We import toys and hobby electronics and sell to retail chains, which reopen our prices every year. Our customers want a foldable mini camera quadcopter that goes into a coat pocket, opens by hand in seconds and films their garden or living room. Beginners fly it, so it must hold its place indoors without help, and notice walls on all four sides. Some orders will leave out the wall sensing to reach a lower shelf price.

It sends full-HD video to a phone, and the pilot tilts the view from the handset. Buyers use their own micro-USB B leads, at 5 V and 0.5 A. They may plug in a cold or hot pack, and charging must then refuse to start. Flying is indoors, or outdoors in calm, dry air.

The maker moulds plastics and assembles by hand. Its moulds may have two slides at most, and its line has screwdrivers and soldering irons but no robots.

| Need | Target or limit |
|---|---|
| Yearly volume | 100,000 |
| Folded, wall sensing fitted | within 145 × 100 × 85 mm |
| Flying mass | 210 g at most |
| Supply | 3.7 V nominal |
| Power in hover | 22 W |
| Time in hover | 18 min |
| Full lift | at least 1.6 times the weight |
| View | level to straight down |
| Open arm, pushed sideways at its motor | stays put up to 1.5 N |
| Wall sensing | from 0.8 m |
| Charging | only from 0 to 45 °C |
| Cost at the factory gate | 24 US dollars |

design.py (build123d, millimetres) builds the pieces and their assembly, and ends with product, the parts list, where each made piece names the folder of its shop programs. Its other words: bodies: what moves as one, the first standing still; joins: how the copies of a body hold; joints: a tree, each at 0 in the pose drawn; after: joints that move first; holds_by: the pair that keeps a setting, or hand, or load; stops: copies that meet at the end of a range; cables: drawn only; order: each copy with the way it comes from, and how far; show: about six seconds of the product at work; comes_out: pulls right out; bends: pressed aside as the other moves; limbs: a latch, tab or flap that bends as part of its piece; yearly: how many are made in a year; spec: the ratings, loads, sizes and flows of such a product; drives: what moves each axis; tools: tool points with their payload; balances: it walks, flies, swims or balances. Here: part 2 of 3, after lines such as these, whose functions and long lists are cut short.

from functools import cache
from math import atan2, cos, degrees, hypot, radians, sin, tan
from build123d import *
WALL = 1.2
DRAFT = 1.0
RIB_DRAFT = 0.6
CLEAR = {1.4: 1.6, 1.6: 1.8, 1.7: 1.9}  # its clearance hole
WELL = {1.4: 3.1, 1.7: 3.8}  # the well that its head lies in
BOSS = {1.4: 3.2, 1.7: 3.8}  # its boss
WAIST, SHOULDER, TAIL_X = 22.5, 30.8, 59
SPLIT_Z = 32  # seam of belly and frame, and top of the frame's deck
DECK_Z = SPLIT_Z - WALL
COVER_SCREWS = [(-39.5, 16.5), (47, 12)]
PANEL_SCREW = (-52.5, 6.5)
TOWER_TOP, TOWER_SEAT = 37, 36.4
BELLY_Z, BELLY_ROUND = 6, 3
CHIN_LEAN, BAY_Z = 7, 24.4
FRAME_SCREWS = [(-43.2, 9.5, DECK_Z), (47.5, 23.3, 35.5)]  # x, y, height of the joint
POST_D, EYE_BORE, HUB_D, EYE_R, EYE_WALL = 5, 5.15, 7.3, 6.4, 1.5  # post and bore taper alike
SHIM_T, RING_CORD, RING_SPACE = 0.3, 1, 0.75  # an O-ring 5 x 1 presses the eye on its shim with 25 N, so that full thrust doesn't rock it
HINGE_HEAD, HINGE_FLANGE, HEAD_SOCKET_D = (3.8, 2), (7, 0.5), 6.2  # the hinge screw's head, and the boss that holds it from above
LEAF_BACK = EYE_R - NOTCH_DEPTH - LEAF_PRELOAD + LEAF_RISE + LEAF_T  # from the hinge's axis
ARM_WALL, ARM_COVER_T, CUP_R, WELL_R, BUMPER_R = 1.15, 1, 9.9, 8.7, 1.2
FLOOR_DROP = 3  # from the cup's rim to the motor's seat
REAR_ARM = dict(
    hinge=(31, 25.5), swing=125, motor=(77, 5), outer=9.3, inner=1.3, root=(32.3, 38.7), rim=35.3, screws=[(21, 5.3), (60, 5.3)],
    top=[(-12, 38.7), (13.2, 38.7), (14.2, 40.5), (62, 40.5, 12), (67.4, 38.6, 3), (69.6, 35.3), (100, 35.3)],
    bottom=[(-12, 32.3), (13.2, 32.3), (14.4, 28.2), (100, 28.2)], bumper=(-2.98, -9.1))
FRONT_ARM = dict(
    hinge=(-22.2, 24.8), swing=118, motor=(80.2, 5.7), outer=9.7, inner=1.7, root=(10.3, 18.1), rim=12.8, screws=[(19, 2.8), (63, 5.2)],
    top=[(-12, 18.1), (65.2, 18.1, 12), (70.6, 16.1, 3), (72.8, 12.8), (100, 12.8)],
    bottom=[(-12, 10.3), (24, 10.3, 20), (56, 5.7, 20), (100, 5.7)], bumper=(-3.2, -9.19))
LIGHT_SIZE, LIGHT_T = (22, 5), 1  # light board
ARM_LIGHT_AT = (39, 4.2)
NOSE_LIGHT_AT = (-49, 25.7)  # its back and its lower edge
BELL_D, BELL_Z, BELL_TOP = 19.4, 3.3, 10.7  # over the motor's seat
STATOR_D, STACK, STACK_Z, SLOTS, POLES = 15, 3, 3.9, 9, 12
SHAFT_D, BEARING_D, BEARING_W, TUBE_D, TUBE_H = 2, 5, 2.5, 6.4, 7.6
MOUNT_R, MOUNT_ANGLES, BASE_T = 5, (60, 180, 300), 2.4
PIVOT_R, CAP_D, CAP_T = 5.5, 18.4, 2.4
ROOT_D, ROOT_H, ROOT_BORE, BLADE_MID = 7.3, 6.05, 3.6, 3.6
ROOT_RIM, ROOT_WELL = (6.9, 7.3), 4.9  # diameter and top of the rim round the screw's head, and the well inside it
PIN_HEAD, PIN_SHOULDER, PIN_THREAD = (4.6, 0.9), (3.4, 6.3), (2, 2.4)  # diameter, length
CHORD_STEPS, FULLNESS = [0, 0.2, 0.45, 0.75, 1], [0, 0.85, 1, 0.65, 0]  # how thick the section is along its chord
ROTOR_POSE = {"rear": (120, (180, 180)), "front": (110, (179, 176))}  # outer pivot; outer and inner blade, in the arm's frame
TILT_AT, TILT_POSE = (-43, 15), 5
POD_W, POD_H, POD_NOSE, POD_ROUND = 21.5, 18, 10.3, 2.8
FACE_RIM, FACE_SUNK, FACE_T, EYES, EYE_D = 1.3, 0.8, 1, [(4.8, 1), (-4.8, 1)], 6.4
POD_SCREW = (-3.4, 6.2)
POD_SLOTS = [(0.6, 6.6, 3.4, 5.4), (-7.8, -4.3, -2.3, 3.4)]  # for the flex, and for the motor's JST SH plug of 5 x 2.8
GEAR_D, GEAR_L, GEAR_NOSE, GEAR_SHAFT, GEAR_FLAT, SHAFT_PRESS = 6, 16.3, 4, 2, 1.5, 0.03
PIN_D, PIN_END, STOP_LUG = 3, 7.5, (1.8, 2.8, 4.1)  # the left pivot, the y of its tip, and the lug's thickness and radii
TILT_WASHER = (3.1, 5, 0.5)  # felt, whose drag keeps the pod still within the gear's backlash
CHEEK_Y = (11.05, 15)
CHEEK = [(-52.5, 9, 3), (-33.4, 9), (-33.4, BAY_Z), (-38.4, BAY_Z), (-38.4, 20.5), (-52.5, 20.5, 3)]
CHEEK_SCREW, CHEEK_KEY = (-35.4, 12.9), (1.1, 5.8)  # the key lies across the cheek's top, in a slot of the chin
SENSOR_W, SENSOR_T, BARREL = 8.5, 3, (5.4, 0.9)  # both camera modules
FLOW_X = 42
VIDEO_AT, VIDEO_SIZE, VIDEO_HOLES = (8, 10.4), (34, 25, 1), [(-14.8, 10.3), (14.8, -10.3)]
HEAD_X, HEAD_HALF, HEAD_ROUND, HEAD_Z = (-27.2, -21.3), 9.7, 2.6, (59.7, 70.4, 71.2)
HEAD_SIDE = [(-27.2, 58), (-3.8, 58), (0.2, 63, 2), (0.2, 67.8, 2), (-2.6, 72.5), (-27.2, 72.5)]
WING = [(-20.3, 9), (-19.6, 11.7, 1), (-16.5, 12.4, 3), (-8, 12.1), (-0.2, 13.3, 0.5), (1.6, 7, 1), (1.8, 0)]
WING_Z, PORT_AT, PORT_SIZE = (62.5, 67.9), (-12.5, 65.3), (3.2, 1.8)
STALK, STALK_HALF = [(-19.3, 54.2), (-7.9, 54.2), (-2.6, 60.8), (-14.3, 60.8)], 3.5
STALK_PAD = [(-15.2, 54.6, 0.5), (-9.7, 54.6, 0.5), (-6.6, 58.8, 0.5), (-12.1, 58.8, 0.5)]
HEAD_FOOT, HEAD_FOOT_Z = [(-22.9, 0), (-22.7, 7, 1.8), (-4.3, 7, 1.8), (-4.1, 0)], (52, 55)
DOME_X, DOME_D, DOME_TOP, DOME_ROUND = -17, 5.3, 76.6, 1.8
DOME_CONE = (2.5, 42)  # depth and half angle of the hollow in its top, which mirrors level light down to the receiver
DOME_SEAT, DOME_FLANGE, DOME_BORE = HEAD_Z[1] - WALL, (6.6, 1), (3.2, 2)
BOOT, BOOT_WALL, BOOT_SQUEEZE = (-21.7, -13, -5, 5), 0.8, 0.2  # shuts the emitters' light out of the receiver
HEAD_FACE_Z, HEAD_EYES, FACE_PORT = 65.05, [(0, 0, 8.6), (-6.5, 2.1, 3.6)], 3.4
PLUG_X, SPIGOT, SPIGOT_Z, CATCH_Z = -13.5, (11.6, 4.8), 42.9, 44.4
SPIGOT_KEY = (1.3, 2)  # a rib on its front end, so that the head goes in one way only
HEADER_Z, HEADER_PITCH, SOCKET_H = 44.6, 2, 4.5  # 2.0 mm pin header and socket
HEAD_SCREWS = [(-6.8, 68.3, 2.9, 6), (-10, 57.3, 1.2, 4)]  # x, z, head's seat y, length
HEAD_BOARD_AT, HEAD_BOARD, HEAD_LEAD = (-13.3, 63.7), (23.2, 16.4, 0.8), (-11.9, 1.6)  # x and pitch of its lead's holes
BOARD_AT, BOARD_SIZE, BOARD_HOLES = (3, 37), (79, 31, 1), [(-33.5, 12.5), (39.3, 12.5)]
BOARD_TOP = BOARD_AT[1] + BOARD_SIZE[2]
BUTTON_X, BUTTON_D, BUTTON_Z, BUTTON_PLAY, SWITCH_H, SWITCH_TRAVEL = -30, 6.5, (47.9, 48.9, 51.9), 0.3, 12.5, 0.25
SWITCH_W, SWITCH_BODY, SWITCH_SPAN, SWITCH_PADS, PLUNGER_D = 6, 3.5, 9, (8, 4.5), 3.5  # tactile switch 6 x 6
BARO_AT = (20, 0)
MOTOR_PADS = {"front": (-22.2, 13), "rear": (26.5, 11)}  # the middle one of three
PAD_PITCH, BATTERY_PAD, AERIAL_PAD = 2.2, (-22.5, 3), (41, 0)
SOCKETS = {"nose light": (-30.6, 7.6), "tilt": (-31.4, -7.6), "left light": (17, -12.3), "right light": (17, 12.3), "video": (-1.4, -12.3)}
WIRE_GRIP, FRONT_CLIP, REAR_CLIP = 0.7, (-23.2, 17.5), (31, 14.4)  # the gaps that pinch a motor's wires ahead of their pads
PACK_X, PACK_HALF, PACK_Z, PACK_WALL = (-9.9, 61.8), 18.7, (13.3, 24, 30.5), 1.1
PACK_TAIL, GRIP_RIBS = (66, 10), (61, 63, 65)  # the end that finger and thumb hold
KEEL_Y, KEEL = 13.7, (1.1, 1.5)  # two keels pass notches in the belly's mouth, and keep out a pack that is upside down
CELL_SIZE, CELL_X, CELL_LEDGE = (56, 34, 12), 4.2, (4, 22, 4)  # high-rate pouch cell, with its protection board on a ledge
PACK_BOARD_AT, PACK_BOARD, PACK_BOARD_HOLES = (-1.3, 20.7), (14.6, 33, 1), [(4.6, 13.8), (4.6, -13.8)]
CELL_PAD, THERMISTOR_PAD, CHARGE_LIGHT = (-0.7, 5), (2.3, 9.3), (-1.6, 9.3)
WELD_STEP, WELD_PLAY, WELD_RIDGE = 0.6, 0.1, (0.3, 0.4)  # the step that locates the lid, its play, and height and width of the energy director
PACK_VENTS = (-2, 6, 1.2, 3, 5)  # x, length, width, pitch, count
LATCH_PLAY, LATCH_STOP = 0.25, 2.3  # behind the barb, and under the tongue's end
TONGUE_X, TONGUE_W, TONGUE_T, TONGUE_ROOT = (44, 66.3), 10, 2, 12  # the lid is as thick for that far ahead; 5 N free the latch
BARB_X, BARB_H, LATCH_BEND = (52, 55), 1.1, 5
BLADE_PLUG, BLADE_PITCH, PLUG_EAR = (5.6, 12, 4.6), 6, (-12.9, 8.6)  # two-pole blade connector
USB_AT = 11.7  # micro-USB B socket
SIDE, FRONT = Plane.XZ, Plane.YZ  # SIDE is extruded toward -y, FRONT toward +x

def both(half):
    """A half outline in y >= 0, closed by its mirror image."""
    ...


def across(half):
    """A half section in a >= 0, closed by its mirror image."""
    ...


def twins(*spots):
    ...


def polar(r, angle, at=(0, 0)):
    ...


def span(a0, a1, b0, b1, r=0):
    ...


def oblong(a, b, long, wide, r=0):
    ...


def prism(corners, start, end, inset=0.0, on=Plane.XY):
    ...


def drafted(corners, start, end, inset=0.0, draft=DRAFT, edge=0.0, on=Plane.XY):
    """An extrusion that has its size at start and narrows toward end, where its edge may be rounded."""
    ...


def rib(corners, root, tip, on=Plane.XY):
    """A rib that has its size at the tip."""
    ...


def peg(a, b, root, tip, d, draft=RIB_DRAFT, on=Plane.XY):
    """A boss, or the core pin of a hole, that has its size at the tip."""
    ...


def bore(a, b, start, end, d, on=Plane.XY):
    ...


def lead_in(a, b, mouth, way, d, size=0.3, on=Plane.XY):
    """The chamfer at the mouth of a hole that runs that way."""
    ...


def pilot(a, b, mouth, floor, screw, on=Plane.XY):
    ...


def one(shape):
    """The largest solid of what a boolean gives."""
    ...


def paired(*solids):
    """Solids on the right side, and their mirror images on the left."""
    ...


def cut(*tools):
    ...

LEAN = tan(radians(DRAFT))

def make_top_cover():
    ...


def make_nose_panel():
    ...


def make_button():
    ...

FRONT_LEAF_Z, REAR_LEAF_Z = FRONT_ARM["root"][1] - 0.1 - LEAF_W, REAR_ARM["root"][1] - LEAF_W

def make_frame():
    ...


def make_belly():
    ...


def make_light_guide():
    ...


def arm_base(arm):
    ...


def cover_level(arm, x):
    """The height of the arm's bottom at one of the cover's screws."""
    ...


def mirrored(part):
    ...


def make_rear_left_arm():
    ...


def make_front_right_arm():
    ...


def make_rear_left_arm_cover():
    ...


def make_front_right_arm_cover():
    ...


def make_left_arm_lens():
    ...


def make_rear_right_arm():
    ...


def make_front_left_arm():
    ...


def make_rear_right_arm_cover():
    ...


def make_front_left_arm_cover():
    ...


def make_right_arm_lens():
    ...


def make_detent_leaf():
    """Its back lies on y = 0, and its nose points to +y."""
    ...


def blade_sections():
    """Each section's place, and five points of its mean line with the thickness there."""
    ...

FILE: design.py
def make_ccw_blade():
    sections = []
    for x, line in blade_sections():
        upper, lower = ([Vector(x, y, z + side * t / 2) for y, z, t in line] for side in (1, -1))
        sections.append(Wire([Edge.make_spline(upper, parameters=CHORD_STEPS), Edge.make_line(upper[-1], lower[-1]), Edge.make_spline(lower, parameters=CHORD_STEPS), Edge.make_line(lower[0], upper[0])]))
    with BuildPart() as blade:
        add([peg(0, 0, BLADE_MID, end, ROOT_D - 2 * abs(end - BLADE_MID) * LEAN, DRAFT) for end in (0, ROOT_H)])
        add(peg(0, 0, ROOT_H, ROOT_RIM[1], ROOT_RIM[0], DRAFT))
        add(Solid.make_loft(sections))
        cut(bore(0, 0, 0, ROOT_H, ROOT_BORE), peg(0, 0, ROOT_RIM[1], ROOT_H, ROOT_WELL, DRAFT), lead_in(0, 0, ROOT_H, -1, ROOT_BORE, 0.15))
    return blade.part


def make_cw_blade():
    return mirrored(make_ccw_blade())


def cross(long, wide):
    """The outline of a cross recess."""
    return [polar(hypot(a, b), degrees(atan2(b, a)) + 90 * k) for k in range(4) for a, b in ((long / 2, -wide / 2), (long / 2, wide / 2), (wide / 2, wide / 2))]


def blade_screw_profile(thread_d):
    (head, head_h), (shoulder, shoulder_h), (_, length) = PIN_HEAD, PIN_SHOULDER, PIN_THREAD
    top = shoulder_h + head_h
    return [(0, -length), (thread_d / 2 - 0.2, -length), (thread_d / 2, 0.2 - length), (thread_d / 2, 0), (shoulder / 2, 0), (shoulder / 2, shoulder_h),
            (head / 2, shoulder_h), (head / 2, top - 0.3), (head / 2 - 0.3, top), (0, top)]


PIN_RECESS = (2.9, 0.7, 1.4)  # cross recess: across, wide, deep


def make_blade_screw():
    top = PIN_SHOULDER[1] + PIN_HEAD[1]
    with BuildPart() as screw:
        with BuildSketch(Plane.XZ):
            Polygon(*blade_screw_profile(PIN_THREAD[0]), align=None)
        revolve(axis=Axis.Z)
        cut(prism(cross(*PIN_RECESS[:2]), top - PIN_RECESS[2], top))
    return screw.part


def make_motor_base():
    with BuildPart() as base:
        add([bore(0, 0, 0, BASE_T, 13.2), bore(0, 0, 0, TUBE_H, TUBE_D)])
        with PolarLocations(6.9, 3, MOUNT_ANGLES[0] + 60):
            Cylinder(2.8, 2 * BASE_T, mode=Mode.SUBTRACT)
        cut(*(bore(*polar(MOUNT_R, a), 0, BASE_T, 1.6) for a in MOUNT_ANGLES))
        cut(bore(0, 0, 0, TUBE_H, BEARING_D - 0.8), bore(0, 0, 0, BEARING_W + 0.7, BEARING_D), bore(0, 0, TUBE_H - BEARING_W, TUBE_H, BEARING_D))
    return base.part


def make_motor_stator():
    with BuildPart() as stator:
        with BuildSketch(Plane.XY.offset(STACK_Z)):
            Circle(STATOR_D / 2)
            Circle(STATOR_D / 2 - 0.7, mode=Mode.SUBTRACT)
            with PolarLocations(STATOR_D / 2, SLOTS, 180 / SLOTS):
                Rectangle(2, 1, mode=Mode.SUBTRACT)
            with PolarLocations(5.3, SLOTS):
                Rectangle(3.6, 1.2)
            Circle(TUBE_D / 2 + 0.8)
            Circle(TUBE_D / 2, mode=Mode.SUBTRACT)
        extrude(amount=STACK)
        for k in range(SLOTS):  # a coil on each tooth
            add(drafted(oblong(0, STACK_Z + STACK / 2, 3.6, STACK + 2, 1.2), 6.6, 4.1, draft=11, on=FRONT).rotate(Axis.Z, 360 * k / SLOTS))
    return stator.part


def make_motor_bearing():
    with BuildPart() as bearing:
        add(bore(0, 0, 0, BEARING_W, BEARING_D))
        cut(bore(0, 0, 0, BEARING_W, SHAFT_D + 0.04))
    return bearing.part


def make_motor_bell():
    """The steel ring with its magnets."""
    with BuildPart() as bell:
        add(bore(0, 0, BELL_Z, BELL_TOP, BELL_D))
        chamfer(bell.edges().filter_by(GeomType.CIRCLE), 0.2)
        cut(bore(0, 0, BELL_Z, BELL_TOP, BELL_D - 1.6), bore(0, 0, BELL_TOP - CAP_T, BELL_TOP, CAP_D))
        with BuildSketch(Plane.XY.offset(STACK_Z - 0.2)):  # magnets
            Circle(BELL_D / 2 - 0.7)
            Circle(STATOR_D / 2 + 0.3, mode=Mode.SUBTRACT)
            with PolarLocations(STATOR_D / 2 + 1, POLES):
                Rectangle(3, 0.8, mode=Mode.SUBTRACT)
        extrude(amount=STACK + 0.6)
    return bell.part


def make_motor_cap():
    """The aluminium cap that is pressed into the bell, with the shaft."""
    under = BELL_TOP - CAP_T
    with BuildPart() as cap:
        add(bore(0, 0, under, BELL_TOP, CAP_D))
        with BuildSketch(Plane.XY.offset(under)) as windows:  # between four spokes, two of which carry the blades
            Circle(CAP_D / 2 - 0.9)
            Rectangle(CAP_D, 4.4, mode=Mode.SUBTRACT)
            Rectangle(1.6, CAP_D, mode=Mode.SUBTRACT)
            fillet(windows.vertices(), 0.8)
        extrude(amount=CAP_T, mode=Mode.SUBTRACT)
        add([bore(0, 0, -0.3, under, SHAFT_D), bore(0, 0, TUBE_H + 0.03, under, 3.2), bore(0, 0, 0.27, 0.67, 3.6)])  # shaft, its collar and its clip
        for x in (PIVOT_R, -PIVOT_R):
            cut(bore(x, 0, under, BELL_TOP, PIN_THREAD[0]), lead_in(x, 0, BELL_TOP, -1, PIN_THREAD[0], 0.2))
    return cap.part


# Camera. The pod's pieces are built level, about the tilt axis.
POD = oblong(0, 0, POD_W, POD_H, POD_ROUND)
FACE_X = -POD_NOSE + FACE_T + FACE_SUNK  # floor of the face plate's recess
GEAR_END = POD_W / 2 - WALL  # the gear motor's shoulder


def pod_front_body(depth=0.0):
    return drafted(POD, 0, FACE_X + depth / WALL if depth else -POD_NOSE, depth, edge=0 if depth else 0.5, on=FRONT)


def pod_back_body(depth=0.0):
    drum = one(bore(0, 0, -20, 20, POD_H - 2 * depth, SIDE) & drafted(oblong(0, 0, POD_W, 30), 0, 12, depth, on=FRONT))
    return drum.fillet(POD_ROUND - depth, [e for e in drum.edges() if e.geom_type != GeomType.LINE])


def pod_bores():
    """The gear motor's bed and its nose, and the hole for the left cheek's pin."""
    return [bore(0, 0, -GEAR_END, GEAR_L - GEAR_END + 0.3, GEAR_D + 0.05, SIDE), bore(0, 0, -POD_W, 0, GEAR_NOSE + 0.05, SIDE), bore(0, 0, 0, POD_W, PIN_D + 0.25, SIDE)]


def make_pod_front():
    y, z = POD_SCREW
    with BuildPart() as shell:
        add(pod_front_body())
        cut(pod_front_body(WALL), prism(POD, FACE_X, -POD_NOSE - 1, FACE_RIM, FRONT), bore(*EYES[0], FACE_X - 1, FACE_X + 2, BARREL[0] + 0.1, FRONT))
        add(rib(oblong(y, 0, 1, 2 * z), FACE_X + 0.5, 0, FRONT))  # cradle and bosses
        for side in (1, -1):
            add(peg(y, side * (z + 0.05), FACE_X + 0.5, 0, BOSS[1.4] + 0.2, on=FRONT))
            cut(*pilot(y, side * z, 0, FACE_X + 1.5, 1.4, FRONT))
        cut(*pod_bores())
    return shell.part


def pod_wells():
    return [peg(POD_SCREW[0], side * POD_SCREW[1], POD_H, 1.3, WELL[1.4], on=FRONT) for side in (1, -1)]


def make_pod_back():
    y, z = POD_SCREW
    thick, inner, outer = STOP_LUG
    with BuildPart() as shell:
        add(pod_back_body())
        cut(pod_back_body(WALL))
        add(one(rib(oblong(y, 0, 1, 2 * z), POD_H, 0, FRONT) & pod_back_body(WALL / 2)))  # cradle and screw towers
        for side in (1, -1):
            add(one(peg(y, side * z, POD_H, 0, WELL[1.4] + 1.8, on=FRONT) & pod_back_body(WALL / 2)))
            cut(bore(y, side * z, 0, 2, CLEAR[1.4], FRONT))
        cut(*pod_wells(), *pod_bores(), *(prism(span(*slot, 0.6), 1, POD_H, on=FRONT) for slot in POD_SLOTS))
        add(prism(span(0, thick, inner, outer + 1), POD_W / 2 - 0.5, POD_W / 2 + 1.7, on=SIDE) & bore(0, 0, 0, POD_W, 2 * outer, SIDE))  # the lug that ends the tilt
    return shell.part


def make_camera_face():
    """It lies on x = 0 and faces -x."""
    with BuildPart() as face:
        add(prism(POD, 0, -FACE_T, FACE_RIM + 0.08, FRONT))
        add([bore(y, z, -FACE_T, -FACE_T - 0.25, EYE_D + 1.3, FRONT) for y, z in EYES])
        cut(*(bore(y, z, 0, -2, EYE_D, FRONT) for y, z in EYES))
    return face.part


def make_lens():
    with BuildPart() as lens:
        add(bore(0, 0, 0, FACE_T, EYE_D - 0.06))
        fillet(lens.edges().sort_by(Axis.Z)[-1], 0.5)
    return lens.part


def make_camera_module():
    """Its holder stands on z = 0, and it looks along -z."""
    with BuildPart() as module:
        add([prism(oblong(0, 0, SENSOR_W, SENSOR_W, 0.5), 0, SENSOR_T), bore(0, 0, 0, -BARREL[1], BARREL[0])])
        cut(peg(0, 0, -BARREL[1], 0.4 - BARREL[1], 2, 60))
    return module.part


def make_gear_motor():
    with BuildPart() as motor:
        add([bore(0, 0, -GEAR_END, GEAR_L - GEAR_END, GEAR_D, SIDE), bore(0, 0, -GEAR_END, -POD_W / 2, GEAR_NOSE, SIDE)])
        cut(bore(0, 0, -POD_W / 2, 2 - GEAR_END, GEAR_SHAFT + 0.06, SIDE))
    return motor.part


def flatted(start, end, play):
    """The gear motor's shaft with its flat, or a hole for it."""
    return one(bore(0, 0, start, end, GEAR_SHAFT + play, SIDE) & prism(span(-2, 2, -2, GEAR_FLAT - (GEAR_SHAFT - play) / 2), start, end, on=SIDE))


def make_gear_shaft():
    with BuildPart() as shaft:
        add([bore(0, 0, 1.9 - GEAR_END, -POD_W / 2 - 0.1, GEAR_SHAFT, SIDE), flatted(-POD_W / 2 - 0.1, 0.5 - CHEEK_Y[1], 0)])
    return shaft.part


def make_tilt_washer():
    with BuildPart() as washer:
        add(bore(0, 0, 0, TILT_WASHER[2], TILT_WASHER[1]))
        cut(bore(0, 0, 0, TILT_WASHER[2], TILT_WASHER[0]))
    return washer.part


def cheek_room(depth):
    return drafted(span(CHEEK[0][0], CHEEK[1][0], CHEEK[0][1], CHEEK[-1][1], CHEEK[0][2]), CHEEK_Y[0] - 0.01, CHEEK_Y[1] - depth, depth, on=SIDE)


def cheek_pilot():
    return pilot(CHEEK_SCREW[0], -CHEEK_SCREW[1], BAY_Z, BAY_Z - 4.4, 1.4)


def cheek_recess(driven):
    """The round hollow on the outside, which cores out the pin."""
    return peg(*TILT_AT, CHEEK_Y[1] + 0.5, CHEEK_Y[1] - 0.4 if driven else CHEEK_Y[0] + 1.3, 3.2, on=SIDE)


def build_cheek(driven):
    """Built as the left one."""
    inner, outer = CHEEK_Y
    x, z = TILT_AT
    with BuildPart() as cheek:
        add(drafted(CHEEK, inner, outer, on=SIDE))
        fillet([e for e in cheek.edges().group_by(Axis.Y)[0] if e.center().Z < CHEEK[-1][1] + 0.1 and e.center().X < CHEEK[1][0] - 1], 1.5)
        cut(cheek_room(WALL))
        add(peg(x, z, outer - WALL, inner, 5.2, on=SIDE))
        cut(*cheek_pilot())
        front, (thick, long) = CHEEK[3][0], CHEEK_KEY
        key = [(front, BAY_Z - 1), (front + thick, BAY_Z - 1), (front + thick, BAY_Z + 0.85), (front + thick - 0.2, BAY_Z + 1.15), (front + 0.2, BAY_Z + 1.15), (front, BAY_Z + 0.85)]
        add([drafted(key, inner, inner + way * long / 2, draft=draft, on=SIDE) for way, draft in ((1, DRAFT), (-1, RIB_DRAFT))])
        if driven:
            cut(flatted(inner, outer, -SHAFT_PRESS).translate((x, 0, z)), lead_in(x, z, inner, 1, GEAR_SHAFT - SHAFT_PRESS, 0.2, SIDE))
        else:
            add(peg(x, z, inner, PIN_END, PIN_D, on=SIDE))
            chamfer(cheek.edges(Select.LAST).filter_by(GeomType.CIRCLE).sort_by(Axis.Y)[-1], 0.3)
            # ribs that the pod's lug meets, level and looking down
            add(prism(span(x + STOP_LUG[0], x + STOP_LUG[0] + 1, z + 1, z + 4.8), outer - WALL, inner, on=SIDE))
            add(prism(span(x - 8.8, x - 2, z - 1.1, z), outer - WALL, inner, on=SIDE))
        cut(cheek_recess(driven))
    return cheek.part


def make_left_cheek():
    return build_cheek(False)


def make_right_cheek():
    return mirrored(build_cheek(True))


def make_video_module():
    long, wide, thick = VIDEO_SIZE
    with BuildPart() as module:
        add(prism(oblong(0, 0, long, wide, 1.5), 0, thick))
        add(prism(oblong(1, 1, 16, 14, 0.5), -1.8, 0))  # screen over the radio, which faces the vents
        add([prism(oblong(x, y, 3.4, 8), thick, thick + 1.2) for x, y in ((-14.5, 2), (14.5, 0))])  # sockets of the two cameras
        add(prism(oblong(-14, -7.5, 4.2, 6), -2.9, 0))  # socket of the supply and data lead
        cut(*(bore(x, y, 0, thick, CLEAR[1.4]) for x, y in VIDEO_HOLES))
    return module.part


# Obstacle head: two shells that meet on y = 0, each with half of the stalk and the foot
def head_section(top):
    return across([(0, HEAD_Z[0]), (HEAD_HALF, HEAD_Z[0] + 0.2, HEAD_ROUND), (HEAD_HALF, top - 0.2, HEAD_ROUND), (0, top)])


def head_bodies(depth=0.0):
    """The left half's body, side band and stalk, or the rooms that far inside them."""
    ends = drafted([(x + depth * (x == HEAD_X[0]) * 0.8, *rest) for x, *rest in HEAD_SIDE], 0, 15, depth, on=SIDE)
    step = BOOT[1] - 0.8 if depth else HEAD_X[1]  # inside, the snout's low ceiling runs on over the boot
    snout = prism(head_section(HEAD_Z[1]), HEAD_X[0] - 1, step + 2, depth, FRONT) & ends
    trunk = prism(head_section(HEAD_Z[2]), step + depth, 5, depth, FRONT) & ends & drafted(span(step, 6, 50, 80), 0, 15, depth, on=SIDE)
    band = prism(both([(WING[0][0] - 0.2, 0)] + WING), 50, 80, depth) & drafted(span(-30, 10, *WING_Z), 0, 15, depth, on=SIDE)
    rake = (STALK[3][0] - STALK[0][0]) / (STALK[3][1] - STALK[0][1])
    stalk = drafted([(x + rake * way * depth, z + way * depth) for (x, z), way in zip(STALK, (-1, -1, 2, 2))], 0, STALK_HALF - depth, depth, edge=0 if depth else 0.6, on=SIDE)
    return [one(b) for b in (snout, trunk, band, stalk)]


def head_notches():
    """Openings on the seam: for the face, the dome, the rear emitter, the leads and the pin header."""
    face = head_section(HEAD_Z[1])
    return [one(prism(face, HEAD_X[0] - 1, HEAD_X[0] + 2, 1.05, FRONT) & drafted(span(HEAD_X[0] - 3, HEAD_X[0] + FACE_T + 0.33, 50, 80), -1, 12, draft=RIB_DRAFT, on=SIDE)), prism(face, HEAD_X[0], HEAD_X[0] + 4, 2, FRONT),
            bore(DOME_X, 0, DOME_SEAT, DOME_TOP, DOME_D + 0.1), bore(DOME_X, 0, DOME_SEAT - 0.5, DOME_SEAT + DOME_FLANGE[1], DOME_FLANGE[0] + 0.2),
            prism(span(-2, 4, PORT_AT[1] - 0.9, PORT_AT[1] + 0.9), -1, 1.6, on=SIDE),
            prism(span(PLUG_X - 3.5, PLUG_X + 3.5, HEADER_Z, HEAD_FOOT_Z[1] + 0.3), -1, 1.1, on=SIDE),
            prism(span(PLUG_X - 2 * HEADER_PITCH - 0.1, PLUG_X + 2 * HEADER_PITCH + 0.1, HEADER_Z, HEADER_Z + 2.05), -1, 1.1, on=SIDE),
            prism(span(PLUG_X - 3.6, PLUG_X + 3.6, SPIGOT_Z - 1, HEADER_Z), -1, 0.5, on=SIDE)]


def head_wells():
    return [peg(x, z, 15, seat, WELL[1.4], on=SIDE) for x, z, seat, _ in HEAD_SCREWS]


def build_head_shell(screwed):
    """Built as the left one. The screws' heads lie in the right one."""
    under, top = HEAD_BOARD_AT[1], HEAD_BOARD_AT[1] + HEAD_BOARD[2]
    with BuildPart() as shell:
        add(head_bodies())
        add(peg(DOME_X, 0, HEAD_Z[2] - 0.5, HEAD_Z[2] + 0.4, DOME_D + 1.4, 20))  # collar of the dome
        add(prism(STALK_PAD, STALK_HALF - 0.5, STALK_HALF + 0.4, on=SIDE))
        for step in (0.27, 0.46, 0.65):  # ridges across the stalk's front
            add(bore(*(a + (b - a) * step for a, b in zip(STALK[0], STALK[3])), 0, STALK_HALF - 0.9, 0.9, SIDE))
        foot = prism(both(HEAD_FOOT), *HEAD_FOOT_Z)
        add(foot.chamfer(0.7, None, foot.edges().group_by(Axis.Z)[-1]) & drafted(span(-30, 0, *HEAD_FOOT_Z), 0, 8, on=SIDE))
        cut(prism(span(-14.8, -10.8, HEAD_FOOT_Z[1] - 1, HEAD_FOOT_Z[1] + 0.1), 5.2, 8, on=SIDE))
        add(prism([(PLUG_X + a, z) for a, z in across([(SPIGOT[0] / 2 - 0.5, SPIGOT_Z), (SPIGOT[0] / 2, SPIGOT_Z + 0.5), (SPIGOT[0] / 2, HEAD_FOOT_Z[0] + 0.5)])], 0, SPIGOT[1] / 2, on=SIDE))
        end, half = PLUG_X - SPIGOT[0] / 2, SPIGOT[1] / 2
        add(prism([(end + 0.6, SPIGOT_Z), (end + 0.6, HEAD_FOOT_Z[0] + 0.5), (end - SPIGOT_KEY[0], HEAD_FOOT_Z[0] + 0.5), (end - SPIGOT_KEY[0], SPIGOT_Z + 0.5), (end - SPIGOT_KEY[0] + 0.5, SPIGOT_Z)], 0, SPIGOT_KEY[1] / 2, on=SIDE))
        cut(prism([(-half - 0.1, CATCH_Z - 0.5), (0.42 - half, CATCH_Z - 0.1), (0.42 - half, CATCH_Z + 0.15), (-half - 0.1, CATCH_Z + 0.7)], PLUG_X - 2.2, PLUG_X + 2.2, on=FRONT))  # groove for the cover's barb
        cut(prism([(-half - 0.1, SPIGOT_Z + 0.7), (0.5 - half, SPIGOT_Z - 0.1), (-half - 0.1, SPIGOT_Z - 0.1)], PLUG_X - 7, PLUG_X + 7, on=FRONT))
        cut(*head_bodies(WALL), *head_notches(), prism(oblong(*PORT_AT, *PORT_SIZE, 0.5), 8, 15, on=SIDE), prism(span(-40, 20, 40, 80), 0, -10, on=SIDE))
        # ribs under and over the board's edge, and the screws' bosses
        inside = head_bodies(WALL / 2)
        inside = one(inside[0].fuse(*inside[1:]))
        ribs = [(-23.2, 59, under, 4), (-4.6, 59, under, 4), (-21, top + 0.05, 72, 6.6)]
        add([one(rib(span(x - 0.5, x + 0.5, low, high), 15, tip, SIDE) & inside) for x, low, high, tip in ribs])
        for x, z, seat, _ in HEAD_SCREWS:
            add(one(peg(x, z, 15, 0, BOSS[1.4] + 0.6, on=SIDE) & inside))
            if screwed:
                add(one(peg(x, z, 15, seat - WALL, WELL[1.4] + 1.8, on=SIDE) & inside))
        for x, z, seat, length in HEAD_SCREWS:
            cut(*([bore(x, z, 0, seat, CLEAR[1.4], SIDE)] if screwed else pilot(x, z, 0, length - seat + 0.2, 1.4, SIDE)))
        cut(*(head_wells() if screwed else []))
    return shell.part


def make_left_head_shell():
    return build_head_shell(False)


def make_right_head_shell():
    return mirrored(build_head_shell(True))


def make_head_face():
    back = HEAD_X[0] + FACE_T + 0.2
    with BuildPart() as face:
        add(prism(head_section(HEAD_Z[1]), back, back - FACE_T, 1.12, FRONT))
        for y, z, d in HEAD_EYES:  # a raised ring round each window
            add(bore(y, HEAD_FACE_Z + z, back - FACE_T, back - FACE_T - 0.2, d - 0.5, FRONT) - bore(y, HEAD_FACE_Z + z, back, back - 2, d - 1.5, FRONT))
        y, z, _ = HEAD_EYES[1]
        add(peg(y, HEAD_FACE_Z + z, back - FACE_T, back - FACE_T - 0.2, 0.6, 68, FRONT))  # a dummy lens in the small one
        cut(bore(0, HEAD_FACE_Z, back, back - 2, FACE_PORT, FRONT))  # the front emitter shines through open air
    return face.part


def make_dome():
    """A light pipe: echoes from all round meet the cone in its top, and are turned down by total reflection."""
    (depth, angle), shoulder = DOME_CONE, DOME_SEAT + DOME_FLANGE[1]
    with BuildPart() as dome:
        add(peg(0, 0, shoulder, DOME_TOP, DOME_D - 2 * (DOME_TOP - shoulder) * LEAN, DRAFT))
        fillet(dome.edges().sort_by(Axis.Z)[-1], DOME_ROUND)
        add(bore(0, 0, DOME_SEAT, shoulder, DOME_FLANGE[0]))
        cut(peg(0, 0, DOME_TOP, DOME_TOP - depth + 0.1, 0.2, angle), peg(0, 0, DOME_SEAT, DOME_SEAT + DOME_BORE[1], DOME_BORE[0]))
    return dome.part


def boot_body(depth=0.0):
    return drafted(span(*BOOT, 1.2), HEAD_BOARD_AT[1] + HEAD_BOARD[2], DOME_SEAT + BOOT_SQUEEZE - depth, depth)


def make_receiver_boot():
    """A soft black cup over the receiver, squeezed between board and ceiling."""
    with BuildPart() as boot:
        add(boot_body())
        cut(boot_body(BOOT_WALL), bore(DOME_X, 0, DOME_SEAT - 2, DOME_TOP, DOME_D - 0.7))
    return boot.part


def header_pins(low, high, side):
    return [prism(oblong((k - 1.5) * HEADER_PITCH, 0, side, side), low, high) for k in range(4)]


def make_pin_header():
    with BuildPart() as header:
        add([prism(oblong(0, 0, 4 * HEADER_PITCH, 2), 0, 2), *header_pins(-5.2, 3.6, 0.5)])
    return header.part


def make_pin_socket():
    with BuildPart() as socket:
        add(prism(oblong(0, 0, 4 * HEADER_PITCH + 0.4, 2.4), 0, SOCKET_H))
        cut(*header_pins(1, SOCKET_H, 0.52))
    return socket.part


# Battery pack
PACK = both([(PACK_X[0], PACK_HALF, 2), (PACK_X[1], PACK_HALF, 2), (*PACK_TAIL, 2)])
TONGUE_Z = PACK_Z[2] - TONGUE_T


def pack_half(end, depth=0.0):
    return drafted(PACK, PACK_Z[1], end + (depth if end < PACK_Z[1] else -depth), depth, edge=1.4 - depth)


def pack_notches():
    """Mouths of the blade socket and of the micro-USB B socket, in the front wall."""
    top = PACK_BOARD_AT[1] + PACK_BOARD[2]
    return [prism(oblong(0, PACK_Z[1], BLADE_PLUG[1] + 0.4, BLADE_PLUG[2] + 0.1), PACK_X[0] - 1, PACK_X[0] + 1.5, on=FRONT),
            prism(span(USB_AT - 4.3, USB_AT + 4.3, top - 0.4, top + 3.3, 0.6), PACK_X[0] - 1, PACK_X[0] + 1.5, on=FRONT)]


def pack_vents(z):
    """Slots in floor and lid, which cool the charger and let a failing cell's gas out."""
    x, long, wide, pitch, count = PACK_VENTS
    return [prism(oblong(x, (k - (count - 1) / 2) * pitch, long, wide, 0.5), z, z + PACK_WALL) for k in range(count)]


def seam_ring(high, outer, inner, draft=DRAFT):
    """A ridge on the tray's rim, between two insets; it is broken at the sockets and under the latch."""
    outside, inside = (drafted(PACK, PACK_Z[1], PACK_Z[1] + high, inset, lean) for inset, lean in ((outer, draft), (inner, -draft)))
    sockets = prism(span(PACK_X[0] - 1, PACK_X[0] + 2.5, -BLADE_PLUG[1] / 2 - 0.5, PACK_HALF), PACK_Z[1], PACK_Z[2])
    return outside.cut(inside, sockets, pack_tongue_cuts()[-1]).solids()


def make_battery_tray(welded=True):
    """As moulded, its rim has an energy director; the weld melts that, and the melt fills the step's play."""
    floor = PACK_Z[0] + PACK_WALL
    with BuildPart() as tray:
        add(pack_half(PACK_Z[0]))
        cut(pack_half(PACK_Z[0], PACK_WALL), *pack_notches(), *pack_vents(PACK_Z[0]))
        add(seam_ring(WELD_STEP, PACK_WALL / 2 + (0 if welded else WELD_PLAY), PACK_WALL))
        if not welded:
            add(seam_ring(WELD_RIDGE[0], WELD_PLAY, WELD_PLAY + WELD_RIDGE[1], 30))
        add(paired(rib(span(PACK_X[0] + 1.7, TAIL_X - 0.4, KEEL_Y - KEEL[0] / 2, KEEL_Y + KEEL[0] / 2), PACK_Z[0] + 0.3, PACK_Z[0] - KEEL[1])))
        add([rib(oblong(x - 1.2, 0, 1, 2 * PACK_TAIL[1] - 3), PACK_Z[0] + 0.3, PACK_Z[0] - 0.6) for x in GRIP_RIBS])
        for x, y in PACK_BOARD_HOLES:
            add(peg(PACK_BOARD_AT[0] + x, y, floor, PACK_BOARD_AT[1], BOSS[1.4]))
            cut(*pilot(PACK_BOARD_AT[0] + x, y, PACK_BOARD_AT[1], floor, 1.4))
        fence = CELL_X + CELL_LEDGE[0] - 0.7  # in front of the cell, each side of its ledge
        add(paired(rib(span(fence - 0.9, fence, CELL_LEDGE[1] / 2 + 1, PACK_HALF - 0.6), floor - 0.2, floor + 3)))
        add(rib(span(PACK_TAIL[0] - PACK_WALL - 0.05, PACK_TAIL[0] - 0.04, -TONGUE_W / 2 - 0.9, TONGUE_W / 2 + 0.9), PACK_Z[1], TONGUE_Z - LATCH_STOP))  # closes the lid's end, and stops the tongue
    return tray.part


def pack_tongue_cuts():
    """The slots that free the latch's tongue, and the room under its end."""
    return [*paired(prism(span(TONGUE_X[0], TONGUE_X[1] + 1, TONGUE_W / 2, TONGUE_W / 2 + 1), TONGUE_Z - 2, PACK_Z[2] + 1)),
            drafted(span(PACK_TAIL[0] - 3, TONGUE_X[1] + 2, -TONGUE_W / 2 - 1.15, TONGUE_W / 2 + 1.15), PACK_Z[1] - 1, TONGUE_Z)]


def make_battery_lid():
    top, low = PACK_Z[2], PACK_Z[2] - PACK_WALL
    with BuildPart() as lid:
        add(pack_half(top))
        cut(one(pack_half(top, PACK_WALL) - prism([(TONGUE_X[0] - TONGUE_ROOT - 3, low + 0.1), (TONGUE_X[0] - TONGUE_ROOT, TONGUE_Z), (70, TONGUE_Z), (70, low + 0.1)], -30, 30, on=SIDE)))
        cut(*pack_notches(), *pack_tongue_cuts(), *pack_vents(low), bore(*CHARGE_LIGHT, low, top, 1.6))
        cut(drafted(PACK, PACK_Z[1], PACK_Z[1] + WELD_STEP + WELD_PLAY, PACK_WALL / 2))  # rebate for the tray's step
        # the latch: a tongue with a barb, and ridges for the thumb
        add(prism(span(PACK_TAIL[0] - 4, TONGUE_X[1], -TONGUE_W / 2, TONGUE_W / 2), TONGUE_Z, top))
        add(prism([(BARB_X[0], top), (BARB_X[1] - 0.5, top + BARB_H), (BARB_X[1], top + BARB_H), (BARB_X[1], top)], -TONGUE_W / 2 + 1.4, TONGUE_W / 2 - 1.4, on=SIDE))
        add([prism([(x, top), (x + 0.1, top + 0.8), (x + 1.1, top + 0.8), (x + 1.3, top)], -TONGUE_W / 2, TONGUE_W / 2, on=SIDE) for x in GRIP_RIBS[1:]])
    return lid.part


def make_cell():
    long, wide, thick = CELL_SIZE
    with BuildPart() as cell:
        add(prism(span(-wide / 2, wide / 2, 0, thick, 3), CELL_LEDGE[0], long, on=FRONT))
        add(prism(span(-CELL_LEDGE[1] / 2, CELL_LEDGE[1] / 2, 0.5, 0.5 + CELL_LEDGE[2], 1), 0, CELL_LEDGE[0], on=FRONT))  # protection board under tape
    return cell.part


def plug_blades(play):
    return [prism(oblong(2.4, side * BLADE_PITCH / 2, 4.8 + play, 0.6 + play), -1.4 - play, 1.4 + play) for side in (1, -1)]


def make_blade_plug():
    """Its face lies on x = 0, and its blades point to +x."""
    long, wide, high = BLADE_PLUG
    x = PLUG_EAR[0] - PACK_X[0]
    with BuildPart() as plug:
        add([prism(span(-long, 0, -wide / 2, wide / 2), -high / 2, high / 2), *plug_blades(0)])
        add(prism(oblong(x, 0, 4, 2 * PLUG_EAR[1] + 4, 1.9), high / 2 - 1.2, high / 2))
        cut(*(bore(x, side * PLUG_EAR[1], 0, high, CLEAR[1.4]) for side in (1, -1)))
    return plug.part


def make_blade_socket():
    long, wide, high = BLADE_PLUG
    with BuildPart() as socket:
        add(prism(span(0, long + 1, -wide / 2, wide / 2), PACK_BOARD_AT[1] + PACK_BOARD[2] - PACK_Z[1], high / 2))
        cut(*plug_blades(0.1))
    return socket.part


# Boards, bare
def bare_board(size, holes, d, corner):
    with BuildPart() as board:
        with BuildSketch():
            RectangleRounded(size[0], size[1], corner)
            for hole in holes:
                with Locations(hole):
                    Circle(d / 2, mode=Mode.SUBTRACT)
        extrude(amount=size[2])
    return board.part


def make_main_board():
    return bare_board(BOARD_SIZE, [(x - BOARD_AT[0], y) for x, y in twins(*BOARD_HOLES)], CLEAR[1.7], 2)


def make_pack_board():
    return bare_board(PACK_BOARD, PACK_BOARD_HOLES, CLEAR[1.4], 1)


def make_head_board():
    return bare_board(HEAD_BOARD, [], 0, 1)


def make_light_board():
    return bare_board((*LIGHT_SIZE, LIGHT_T), [], 0, 0.5)

# Other bought parts
def make_switch():
    side, end = SWITCH_W / 2, SWITCH_SPAN / 2
    terminal = [(side - 0.3, 1), (side - 0.3, 1.3), (side + 0.7, 1.3), (side + 0.7, 0.3), (end, 0.3), (end, 0), (side + 0.4, 0), (side + 0.4, 1)]
    with BuildPart() as switch:
        with Locations((0, 0, (SWITCH_BODY - 0.4) / 2)):
            Box(SWITCH_W, SWITCH_W, SWITCH_BODY - 0.4)
        with Locations((0, 0, SWITCH_BODY - 0.2)):
            Box(SWITCH_W - 0.3, SWITCH_W - 0.3, 0.4)  # the steel cover
        with Locations((0, 0, SWITCH_BODY + 0.1)), GridLocations(0.76 * SWITCH_W, 0.76 * SWITCH_W, 2, 2):
            Cylinder(0.07 * SWITCH_W, 0.2)  # the pegs that rivet it on
        with Locations((0, 0, SWITCH_BODY)):
            Cylinder(PLUNGER_D / 2 + 0.1, 2.6, mode=Mode.SUBTRACT)
        for y in (-SWITCH_PADS[1] / 2, SWITCH_PADS[1] / 2):
            with BuildSketch(Plane.XZ.offset(y)):
                with BuildLine():
                    Polyline(*terminal, close=True)
                make_face()
                mirror(about=Plane.YZ)
            extrude(amount=0.35, both=True)
    return switch.part


def make_switch_plunger():
    with BuildPart() as plunger:
        add(bore(0, 0, SWITCH_BODY - 0.8, SWITCH_H, PLUNGER_D))
        chamfer(plunger.faces().sort_by(Axis.Z)[-1].edges(), 0.15)
    return plunger.part


def make_foam():
    with BuildPart() as foam:
        add(prism(oblong(0, 0, 6, 6), 0, 3))
        cut(prism(oblong(0, 0, 3.8, 3.8), 0, 1.6))
    return foam.part


def make_shim():
    with BuildPart() as shim:
        add(bore(0, 0, 0, SHIM_T, 9))
        cut(bore(0, 0, 0, SHIM_T, POST_D + 0.3))
    return shim.part


def make_hinge_ring():
    with BuildPart() as ring:
        Torus((POST_D + RING_CORD) / 2, RING_CORD / 2)
    return ring.part


def pan_screw(d, length, head, high, tapping=True, flange=None):
    """A pan-head screw with a cross recess; it may have a washer in one piece with its head."""
    point, side = 0.8 * d if tapping else 0.2, high * (0.8 if flange else 0.55)
    with BuildPart() as screw:
        with BuildSketch(Plane.XZ):
            Polygon((0, -length), (0.1 * d if tapping else d / 2 - 0.2, -length), (d / 2, point - length), (d / 2, 0), (head / 2, 0), (head / 2, side), (head * 0.34, high), (0, high), align=None)
        revolve(axis=Axis.Z)
        if flange:
            add(bore(0, 0, 0, flange[1], flange[0]))
        cut(prism(cross(head * 0.55, d * 0.25), high * 0.4, high))
    return screw.part


def make_tapping_screw(d, length):
    return pan_screw(d, length, {1.4: 2.7, 1.7: 3.2}[d], 0.83 * d)


def make_motor_screw():
    return pan_screw(1.6, 3, 3.2, 1.3, False)


def make_hinge_screw():
    return pan_screw(2, 6, *HINGE_HEAD, flange=HINGE_FLANGE)


# Places
ARMS = {"rear left": (REAR_ARM, 1), "rear right": (REAR_ARM, -1), "front right": (FRONT_ARM, 1), "front left": (FRONT_ARM, -1)}  # 1: as built, its rotor turns anticlockwise
REAR_ARMS = list(ARMS)[:2]
FLIP = Rot(180, 0, 0)
POD_PLACE = Location((TILT_AT[0], 0, TILT_AT[1]), (0, -TILT_POSE, 0))
LOOK_AHEAD = Rot(0, 90, 0)  # turns -z to -x


def arm_place(name):
    arm, hand = ARMS[name]
    return Location((arm["hinge"][0], arm["hinge"][1] * (-1 if "left" in name else 1), 0), (0, 0, 180 * (arm is REAR_ARM)))


def on_arm(name, x, y, z, turn=0):
    hand = ARMS[name][1]
    return arm_place(name) * Location((x, y * hand, z), (0, 0, turn * hand))


def motor_place(name, turn=0):
    arm = ARMS[name][0]
    return on_arm(name, *arm["motor"], arm["rim"] - FLOOR_DROP, turn)


def bell_place(name):
    return motor_place(name, ROTOR_POSE[name.split()[0]][0])


def blade_place(name, k):
    """k is 0 for the outer blade and 1 for the inner."""
    pivot, headings = ROTOR_POSE[name.split()[0]]
    return bell_place(name) * Location(((1 - 2 * k) * PIVOT_R, 0, BELL_TOP), (0, 0, (headings[k] - pivot) * ARMS[name][1]))


def blade_spread(name, k):
    """The turn that takes a blade from folded to straight out."""
    pivot, headings = ROTOR_POSE[name.split()[0]]
    return pivot + 180 * k - headings[k]


def leaf_place(name):
    low = REAR_LEAF_Z if name in REAR_ARMS else FRONT_LEAF_Z
    return on_arm(name, 0, -LEAF_BACK, low, 0) * Rot(0, 0, 180 * (ARMS[name][1] < 0))


def light_place(name):
    hand = ARMS[name][1]
    return on_arm(name, *ARM_LIGHT_AT, arm_base(REAR_ARM) + ARM_COVER_T + LIGHT_SIZE[1] / 2) * Rot(-90 * hand, 0, 0)


NOSE_LIGHT_PLACE = Plane(origin=(NOSE_LIGHT_AT[0], 0, NOSE_LIGHT_AT[1] + LIGHT_SIZE[1] / 2), x_dir=(0, 1, 0), z_dir=(-1, 0, 0)).location
SCREWS_4 = ([on_arm(n, x, y, cover_level(ARMS[n][0], x) + 1.3) * FLIP for n in ARMS for x, y in ARMS[n][0]["screws"]]  # 1 to 8: arm covers
            + [Pos(VIDEO_AT[0] + x, y, VIDEO_AT[1] + VIDEO_SIZE[2]) for x, y in VIDEO_HOLES]  # 9, 10: video module
            + [Pos(PACK_BOARD_AT[0] + x, y, PACK_BOARD_AT[1] + PACK_BOARD[2]) for x, y in PACK_BOARD_HOLES]  # 11, 12: pack board
            + [Location((HEAD_SCREWS[1][0], HEAD_SCREWS[1][2], HEAD_SCREWS[1][1]), (-90, 0, 0))])  # 13: stalk
SCREWS_5 = ([Pos(x, y, BAY_Z + WALL) for x, y in twins(CHEEK_SCREW)]  # 1, 2: cheeks
            + [POD_PLACE * Pos(1.3, POD_SCREW[0], side * POD_SCREW[1]) * LOOK_AHEAD for side in (1, -1)]  # 3, 4: pod
            + [Pos(x, y, PACK_Z[1] + BLADE_PLUG[2] / 2 - 1.2) * FLIP for x, y in twins(PLUG_EAR)])  # 5, 6: battery plug
SCREWS_6 = ([Pos(x, y, TOWER_SEAT - WALL) * FLIP for x, y in twins(*COVER_SCREWS, PANEL_SCREW)]  # 1 to 4: cover; 5, 6: nose panel
            + [Location((HEAD_SCREWS[0][0], HEAD_SCREWS[0][2], HEAD_SCREWS[0][1]), (-90, 0, 0))])  # 7: head
FRAME_SCREW_PLACES = [Pos(x, y, z + WALL) for x, y, z in twins(*FRAME_SCREWS)] + [Pos(x, y, BOARD_TOP) for x, y in twins(*BOARD_HOLES)]

if __name__ == "__main__":
    base, stator, bearing, bell, cap = make_motor_base(), make_motor_stator(), make_motor_bearing(), make_motor_bell(), make_motor_cap()
    ccw_blade, cw_blade, blade_screw = make_ccw_blade(), make_cw_blade(), make_blade_screw()
    leaf, shim, ring, hinge_screw, motor_screw = make_detent_leaf(), make_shim(), make_hinge_ring(), make_hinge_screw(), make_motor_screw()
    light_board, lens, camera = make_light_board(), make_lens(), make_camera_module()
    screw_4, screw_5, screw_6, frame_screw = (make_tapping_screw(*size) for size in ((1.4, 4), (1.4, 5), (1.4, 6), (1.7, 6)))
    home = Location()
    assembly = Compound(children=[
        home * make_belly(),  # Belly-1
        home * make_frame(),  # Frame-1
        home * make_top_cover(),  # Top cover-1
        home * make_nose_panel(),  # Nose panel-1
        home * make_light_guide(),  # Light guide-1
        Pos(BUTTON_X, 0, 0) * make_button(),  # Power button-1
        arm_place("rear left") * make_rear_left_arm(),  # Rear left arm-1
        arm_place("rear right") * make_rear_right_arm(),  # Rear right arm-1
        arm_place("front right") * make_front_right_arm(),  # Front right arm-1
        arm_place("front left") * make_front_left_arm(),  # Front left arm-1
        arm_place("rear left") * make_rear_left_arm_cover(),  # Rear left arm cover-1
        arm_place("rear right") * make_rear_right_arm_cover(),  # Rear right arm cover-1
        arm_place("front right") * make_front_right_arm_cover(),  # Front right arm cover-1
        arm_place("front left") * make_front_left_arm_cover(),  # Front left arm cover-1
        arm_place("rear left") * make_left_arm_lens(),  # Left arm lens-1
        arm_place("rear right") * make_right_arm_lens(),  # Right arm lens-1
        *[place * light_board for place in (*map(light_place, REAR_ARMS), NOSE_LIGHT_PLACE)],  # Light board
        *[leaf_place(n) * leaf for n in ARMS],  # Detent leaf
        *[on_arm(n, 0, 0, ARMS[n][0]["root"][0] - SHIM_T) * shim for n in ARMS],  # Hinge shim
        *[on_arm(n, 0, 0, ARMS[n][0]["root"][1] + RING_SPACE / 2) * ring for n in ARMS],  # Hinge ring
        *[on_arm(n, 0, 0, ARMS[n][0]["root"][1] + RING_SPACE) * hinge_screw for n in ARMS],  # Hinge screw
        *[motor_place(n) * base for n in ARMS],  # Motor base
        *[motor_place(n) * stator for n in ARMS],  # Motor stator
        *[motor_place(n) * Pos(0, 0, z) * bearing for n in ARMS for z in (0.7, TUBE_H - BEARING_W)],  # Motor bearing
        *[bell_place(n) * bell for n in ARMS],  # Motor bell
        *[bell_place(n) * cap for n in ARMS],  # Motor cap
        *[motor_place(n) * Pos(*polar(MOUNT_R, a), -ARM_WALL) * FLIP * motor_screw for n in ARMS for a in MOUNT_ANGLES],  # Motor screw
        *[blade_place(n, k) * ccw_blade for n in ARMS if ARMS[n][1] > 0 for k in (0, 1)],  # CCW blade
        *[blade_place(n, k) * cw_blade for n in ARMS if ARMS[n][1] < 0 for k in (0, 1)],  # CW blade
        *[blade_place(n, k) * blade_screw for n in ARMS for k in (0, 1)],  # Blade screw
        home * make_left_cheek(),  # Left cheek-1
        home * make_right_cheek(),  # Right cheek-1
        POD_PLACE * make_pod_front(),  # Pod front-1
        POD_PLACE * make_pod_back(),  # Pod back-1
        POD_PLACE * Pos(FACE_X, 0, 0) * make_camera_face(),  # Camera face-1
        *[POD_PLACE * Pos(FACE_X, y, z) * Rot(0, -90, 0) * lens for y, z in EYES],  # Camera lens
        POD_PLACE * Pos(FACE_X + 1, *EYES[0]) * LOOK_AHEAD * camera,  # Front camera-1
        Pos(FLOW_X, 0, BELLY_Z + WALL) * camera,  # Flow camera-1
        POD_PLACE * make_gear_motor(),  # Tilt motor-1
        Pos(TILT_AT[0], 0, TILT_AT[1]) * make_gear_shaft(),  # Tilt shaft-1
        Location((TILT_AT[0], (TILT_WASHER[2] - CHEEK_Y[0] - POD_W / 2) / 2, TILT_AT[1]), (90, 0, 0)) * make_tilt_washer(),  # Tilt washer-1
        Pos(VIDEO_AT[0], 0, VIDEO_AT[1]) * make_video_module(),  # Video module-1
        Pos(BOARD_AT[0], 0, BOARD_AT[1]) * make_main_board(),  # Main board-1
        Pos(BUTTON_X, 0, BOARD_TOP) * Rot(0, 0, 90) * make_switch(),  # Power switch-1
        Pos(BUTTON_X, 0, BOARD_TOP) * Rot(0, 0, 90) * make_switch_plunger(),  # Switch plunger-1
        Pos(*BARO_AT, BOARD_TOP) * make_foam(),  # Barometer foam-1
        Pos(PLUG_X, 0, BOARD_TOP) * make_pin_socket(),  # Head socket-1
        home * make_left_head_shell(),  # Left head shell-1
        home * make_right_head_shell(),  # Right head shell-1
        home * make_head_face(),  # Head face-1
        Pos(DOME_X, 0, 0) * make_dome(),  # Dome-1
        Pos(HEAD_BOARD_AT[0], 0, HEAD_BOARD_AT[1]) * make_head_board(),  # Head board-1
        home * make_receiver_boot(),  # Receiver boot-1
        Pos(PLUG_X, 0, HEADER_Z) * make_pin_header(),  # Head plug-1
        home * make_battery_tray(),  # Battery tray-1
        home * make_battery_lid(),  # Battery lid-1
        Pos(CELL_X, 0, PACK_Z[0] + PACK_WALL) * make_cell(),  # Cell-1
        Pos(PACK_BOARD_AT[0], 0, PACK_BOARD_AT[1]) * make_pack_board(),  # Pack board-1
        Pos(PACK_X[0], 0, PACK_Z[1]) * make_blade_socket(),  # Battery socket-1
        Pos(PACK_X[0], 0, PACK_Z[1]) * make_blade_plug(),  # Battery plug-1
        *[place * screw_4 for place in SCREWS_4],  # Short screw
        *[place * screw_5 for place in SCREWS_5],  # Medium screw
        *[place * screw_6 for place in SCREWS_6],  # Long screw
        *[place * frame_screw for place in FRAME_SCREW_PLACES],  # Frame screw
    ])


# The product
UP, DOWN, AFT, AHEAD, RIGHT, LEFT = [0, 0, 1], [0, 0, -1], [1, 0, 0], [-1, 0, 0], [0, 1, 0], [0, -1, 0]
POD_AFT, POD_AHEAD = ([way * cos(radians(TILT_POSE)), 0, way * sin(radians(TILT_POSE))] for way in (1, -1))
GREY, DARK, WHITE, BLACK = "#8f9695 plastic", "#555c5c plastic", "#f4f4f4 plastic", "#1e1f20 plastic"
MOTOR = "brushless outrunner motor 1503, 4200 KV, 3.7 V 4 A, shaft 2"
TILT = "stepper motor with planetary gear, 6 x 16.3, 18 degrees, 136:1, two windings of 30 ohm, flatted shaft 2"
TWIN, FOUR_CORE = ("red", "black"), ("red", "black", "yellow", "white")
SWITCH = "tactile switch 6 x 6 x 12.5, surface mount, 1.6 N"


def xyz(place):
    return [round(v, 3) for v in place.position]


def copies(piece, *numbers):
    return [f"{piece}-{n}" for n in numbers]


def made(name, material, finish, **more):
    return {name: {"folder": name.lower().replace(" ", "_"), "material": material, "finish": finish, **more}}


def bought(name, what, material, finish, grams, **more):
    return {name: {"bought": what, "material": material, "finish": finish, "grams": grams, **more}}


def tapped(x, y, start, end, d, pitch):
    return {"male": False, "d": d, "pitch": pitch, "from": [x, y, start], "to": [x, y, end]}


def arm_copies(name):
    """The copies of one arm."""
    n, hand = list(ARMS).index(name) + 1, ARMS[name][1]
    pair = (1, 2) if name in REAR_ARMS else (3, 4)
    return dict(shell=f"{name.capitalize()} arm-1", cover=f"{name.capitalize()} arm cover-1", leaf=f"Detent leaf-{n}", shim=f"Hinge shim-{n}", ring=f"Hinge ring-{n}", hinge_screw=f"Hinge screw-{n}",
                fixed=[f"Motor base-{n}", f"Motor stator-{n}", *copies("Motor bearing", 2 * n - 1, 2 * n)], bell=f"Motor bell-{n}", cap=f"Motor cap-{n}",
                motor_screws=copies("Motor screw", 3 * n - 2, 3 * n - 1, 3 * n), cover_screws=copies("Short screw", 2 * n - 1, 2 * n),
                blades=copies("CCW blade" if hand > 0 else "CW blade", *pair), blade_screws=copies("Blade screw", 2 * n - 1, 2 * n),
                light=[f"{name.split()[1].capitalize()} arm lens-1", f"Light board-{n}"] if name in REAR_ARMS else [])


PARTS = {name: arm_copies(name) for name in ARMS}
BLADES = [(name, k, f"{name} {which} blade") for name in ARMS for k, which in enumerate(("outer", "inner"))]
OPEN = {f"{name} arm": ARMS[name][0]["swing"] for name in ARMS}
SPREAD = {joint: blade_spread(name, k) for name, k, joint in BLADES}
BLADE_SWING = (-135, 138)  # from straight out, until it meets the other blade's boss


def spin_axis(name):
    return [0, 0, ARMS[name][1]]


def put(what, way=None, travel=30, **more):
    return {"put": what if isinstance(what, list) else [what], **({"from": way, "travel": travel} if way else {}), **more}


def blade_steps(name):
    c = PARTS[name]
    return [put(c["blades"][1], UP), put(c["blades"][0], UP), put(c["blade_screws"], UP)]


def arm_steps(name):
    c = PARTS[name]
    steps = [put(c["shell"]), put([*c["fixed"], c["bell"], c["cap"]], UP), put(c["motor_screws"], DOWN)]
    if c["light"]:
        steps += [put(c["light"][0], DOWN, 40), {"group": f"{name} cover", "steps": [put(c["cover"]), put(c["light"][1], UP)]}, put(f"@{name} cover", DOWN, 40)]
    else:
        steps += [put(c["cover"], DOWN)]
    return {"group": name, "steps": [*steps, put(c["cover_screws"], DOWN), *([] if name in REAR_ARMS else blade_steps(name))]}


def hinge_steps(name):
    """The front arms go on open, clear of the belly's shoulders, and are then folded."""
    c, swing = PARTS[name], {"turn": {"at": xyz(arm_place(name)), "axis": spin_axis(name), "angle": 90}} if name not in REAR_ARMS else {}
    return [arm_steps(name), put(c["shim"], UP), put(f"@{name}", UP, 60, **swing), put(c["leaf"], UP), put(c["ring"], UP), put(c["hinge_screw"], UP)]  # the leaf is sprung back as it goes in


def lead(d, colour, *runs):
    """A cable through runs of (body, points); it leaves each point toward the next."""
    stops = [(body, Vector(p)) for body, points in runs for p in points]
    ways = [(b - a).normalized() for (_, a), (_, b) in zip(stops, stops[1:])]
    ways = [ways[0], *((a + b).normalized() for a, b in zip(ways, ways[1:])), ways[-1]]
    return {"d": d, "finish": f"{colour} plastic", "through": [[body, [round(v, 2) for v in p], [round(v, 3) for v in way]] for (body, p), way in zip(stops, ways)]}


def cores(colours, step, *runs, starts=(), ends=()):
    """Wires of 0.45 that run side by side, a step apart; each may start and end on a pad of its own."""
    wires = []
    for k, colour in enumerate(colours):
        middle = [(body, [Vector(p) + Vector(step) * (k - (len(colours) - 1) / 2) for p in points]) for body, points in runs]
        wires.append(lead(0.45, colour, (runs[0][0], starts[k:k + 1]), *middle, (runs[-1][0], ends[k:k + 1])))
    return wires


def along_arm(name, points):
    return f"{name} arm", [xyz(on_arm(name, *p)) for p in points]


def in_body(name, points):
    return "body", [(x, -y if "left" in name else y, z) for x, y, z in points]


def phase_lead(name, k):
    """One of a motor's three wires: through the cup's floor, along the arm, round the hub, out of the eye, through its clip, up beside the board and over into its pad."""
    arm, rear = ARMS[name][0], name in REAR_ARMS
    (mx, my), (hx, hy), seat, level = arm["motor"], arm["hinge"], arm["rim"] - FLOOR_DROP, arm["root"][0] + 1.45 + 0.8 * k
    side, (px, py) = my + 0.85 * (1 - k), MOTOR_PADS[name.split()[0]]
    start = [(mx - 6.4, side, seat + 3), (mx - 7.1, side, seat + 1.2), (mx - 7.7, side, seat - 0.7), (mx - 9.2, side, seat - 2.2), (mx - 11.4, side - 0.5, seat - 2.1 + 0.2 * k)]
    if rear:
        run = [(62.6, 3.15, seat - 0.6 + 0.8 * k), (59, 3.05, seat + 0.4 + 0.8 * k), (50, 3.05, level + 0.6), (22, 3.05, level + 0.6), (15, 3.2, level + 0.2), (7, 4.2, level)]
    else:
        run = [(65.8, 3.1, seat - 0.6 + 0.8 * k), (62.4, 2.95, seat + 0.3 + 0.8 * k), (45, 2.8, level + 0.6), (24, 1, level + 1.5), (19, 0.68, level + 1.5), (13, 1, level + 0.9), (6, 3.3, level)]
    low, pad = level - 0.85 * rear, px + (k - 1) * PAD_PITCH  # at the rear it dips under the leaf
    eye = [(*polar(4.25, a), level) for a in (90, 125, 160, 190)] + [(-4.7, -3.1, level), (-6.1, -4.6, low)]
    if rear:
        (cx, cy), up = REAR_CLIP, pad - 1.2 - 0.4 * k
        way = [(cx, cy + 0.6, low), (cx - 0.1, cy - 1.3, low), (cx - 2.6, cy - 3.3, low), (up + 0.4, cy - 1.6, low), (up, cy + 1.4, low + 0.9), (up, cy + 2.2, BOARD_TOP), (pad, cy + 1.3, 41.4), (pad, py + 1.2, 41.7)]
    else:
        up, cy = FRONT_CLIP[0] + (k - 1) * 1.2, FRONT_CLIP[1]
        way = [(hx, hy - 11, low), (up, hy - 14, low + 3), (up, hy - 13.4, 21), (up, cy - 0.7, 27.4), (up, cy, DECK_Z - 0.4), (up, cy, SPLIT_Z + 0.6), (pad, cy + 0.4, 39.2), (pad, cy - 0.8, 41.7), (pad, py + 1, 41.7)]
    way += [(pad, py, BOARD_TOP + 1.4), (pad, py, BOARD_TOP)]
    return lead(0.75, ("red", "black", "white")[k], along_arm(name, start + run + eye), in_body(name, way))


def into_socket(name):
    x, y = SOCKETS[name]
    return [(x, y, BOARD_TOP + 5.4), (x, y, BOARD_TOP + 3)]


def light_pads(place):
    """The pair of pads at one end of a light board's back."""
    return [xyz(place * Pos(2.6 - LIGHT_SIZE[0] / 2, y, 0)) for y in (1.1, -1.1)]
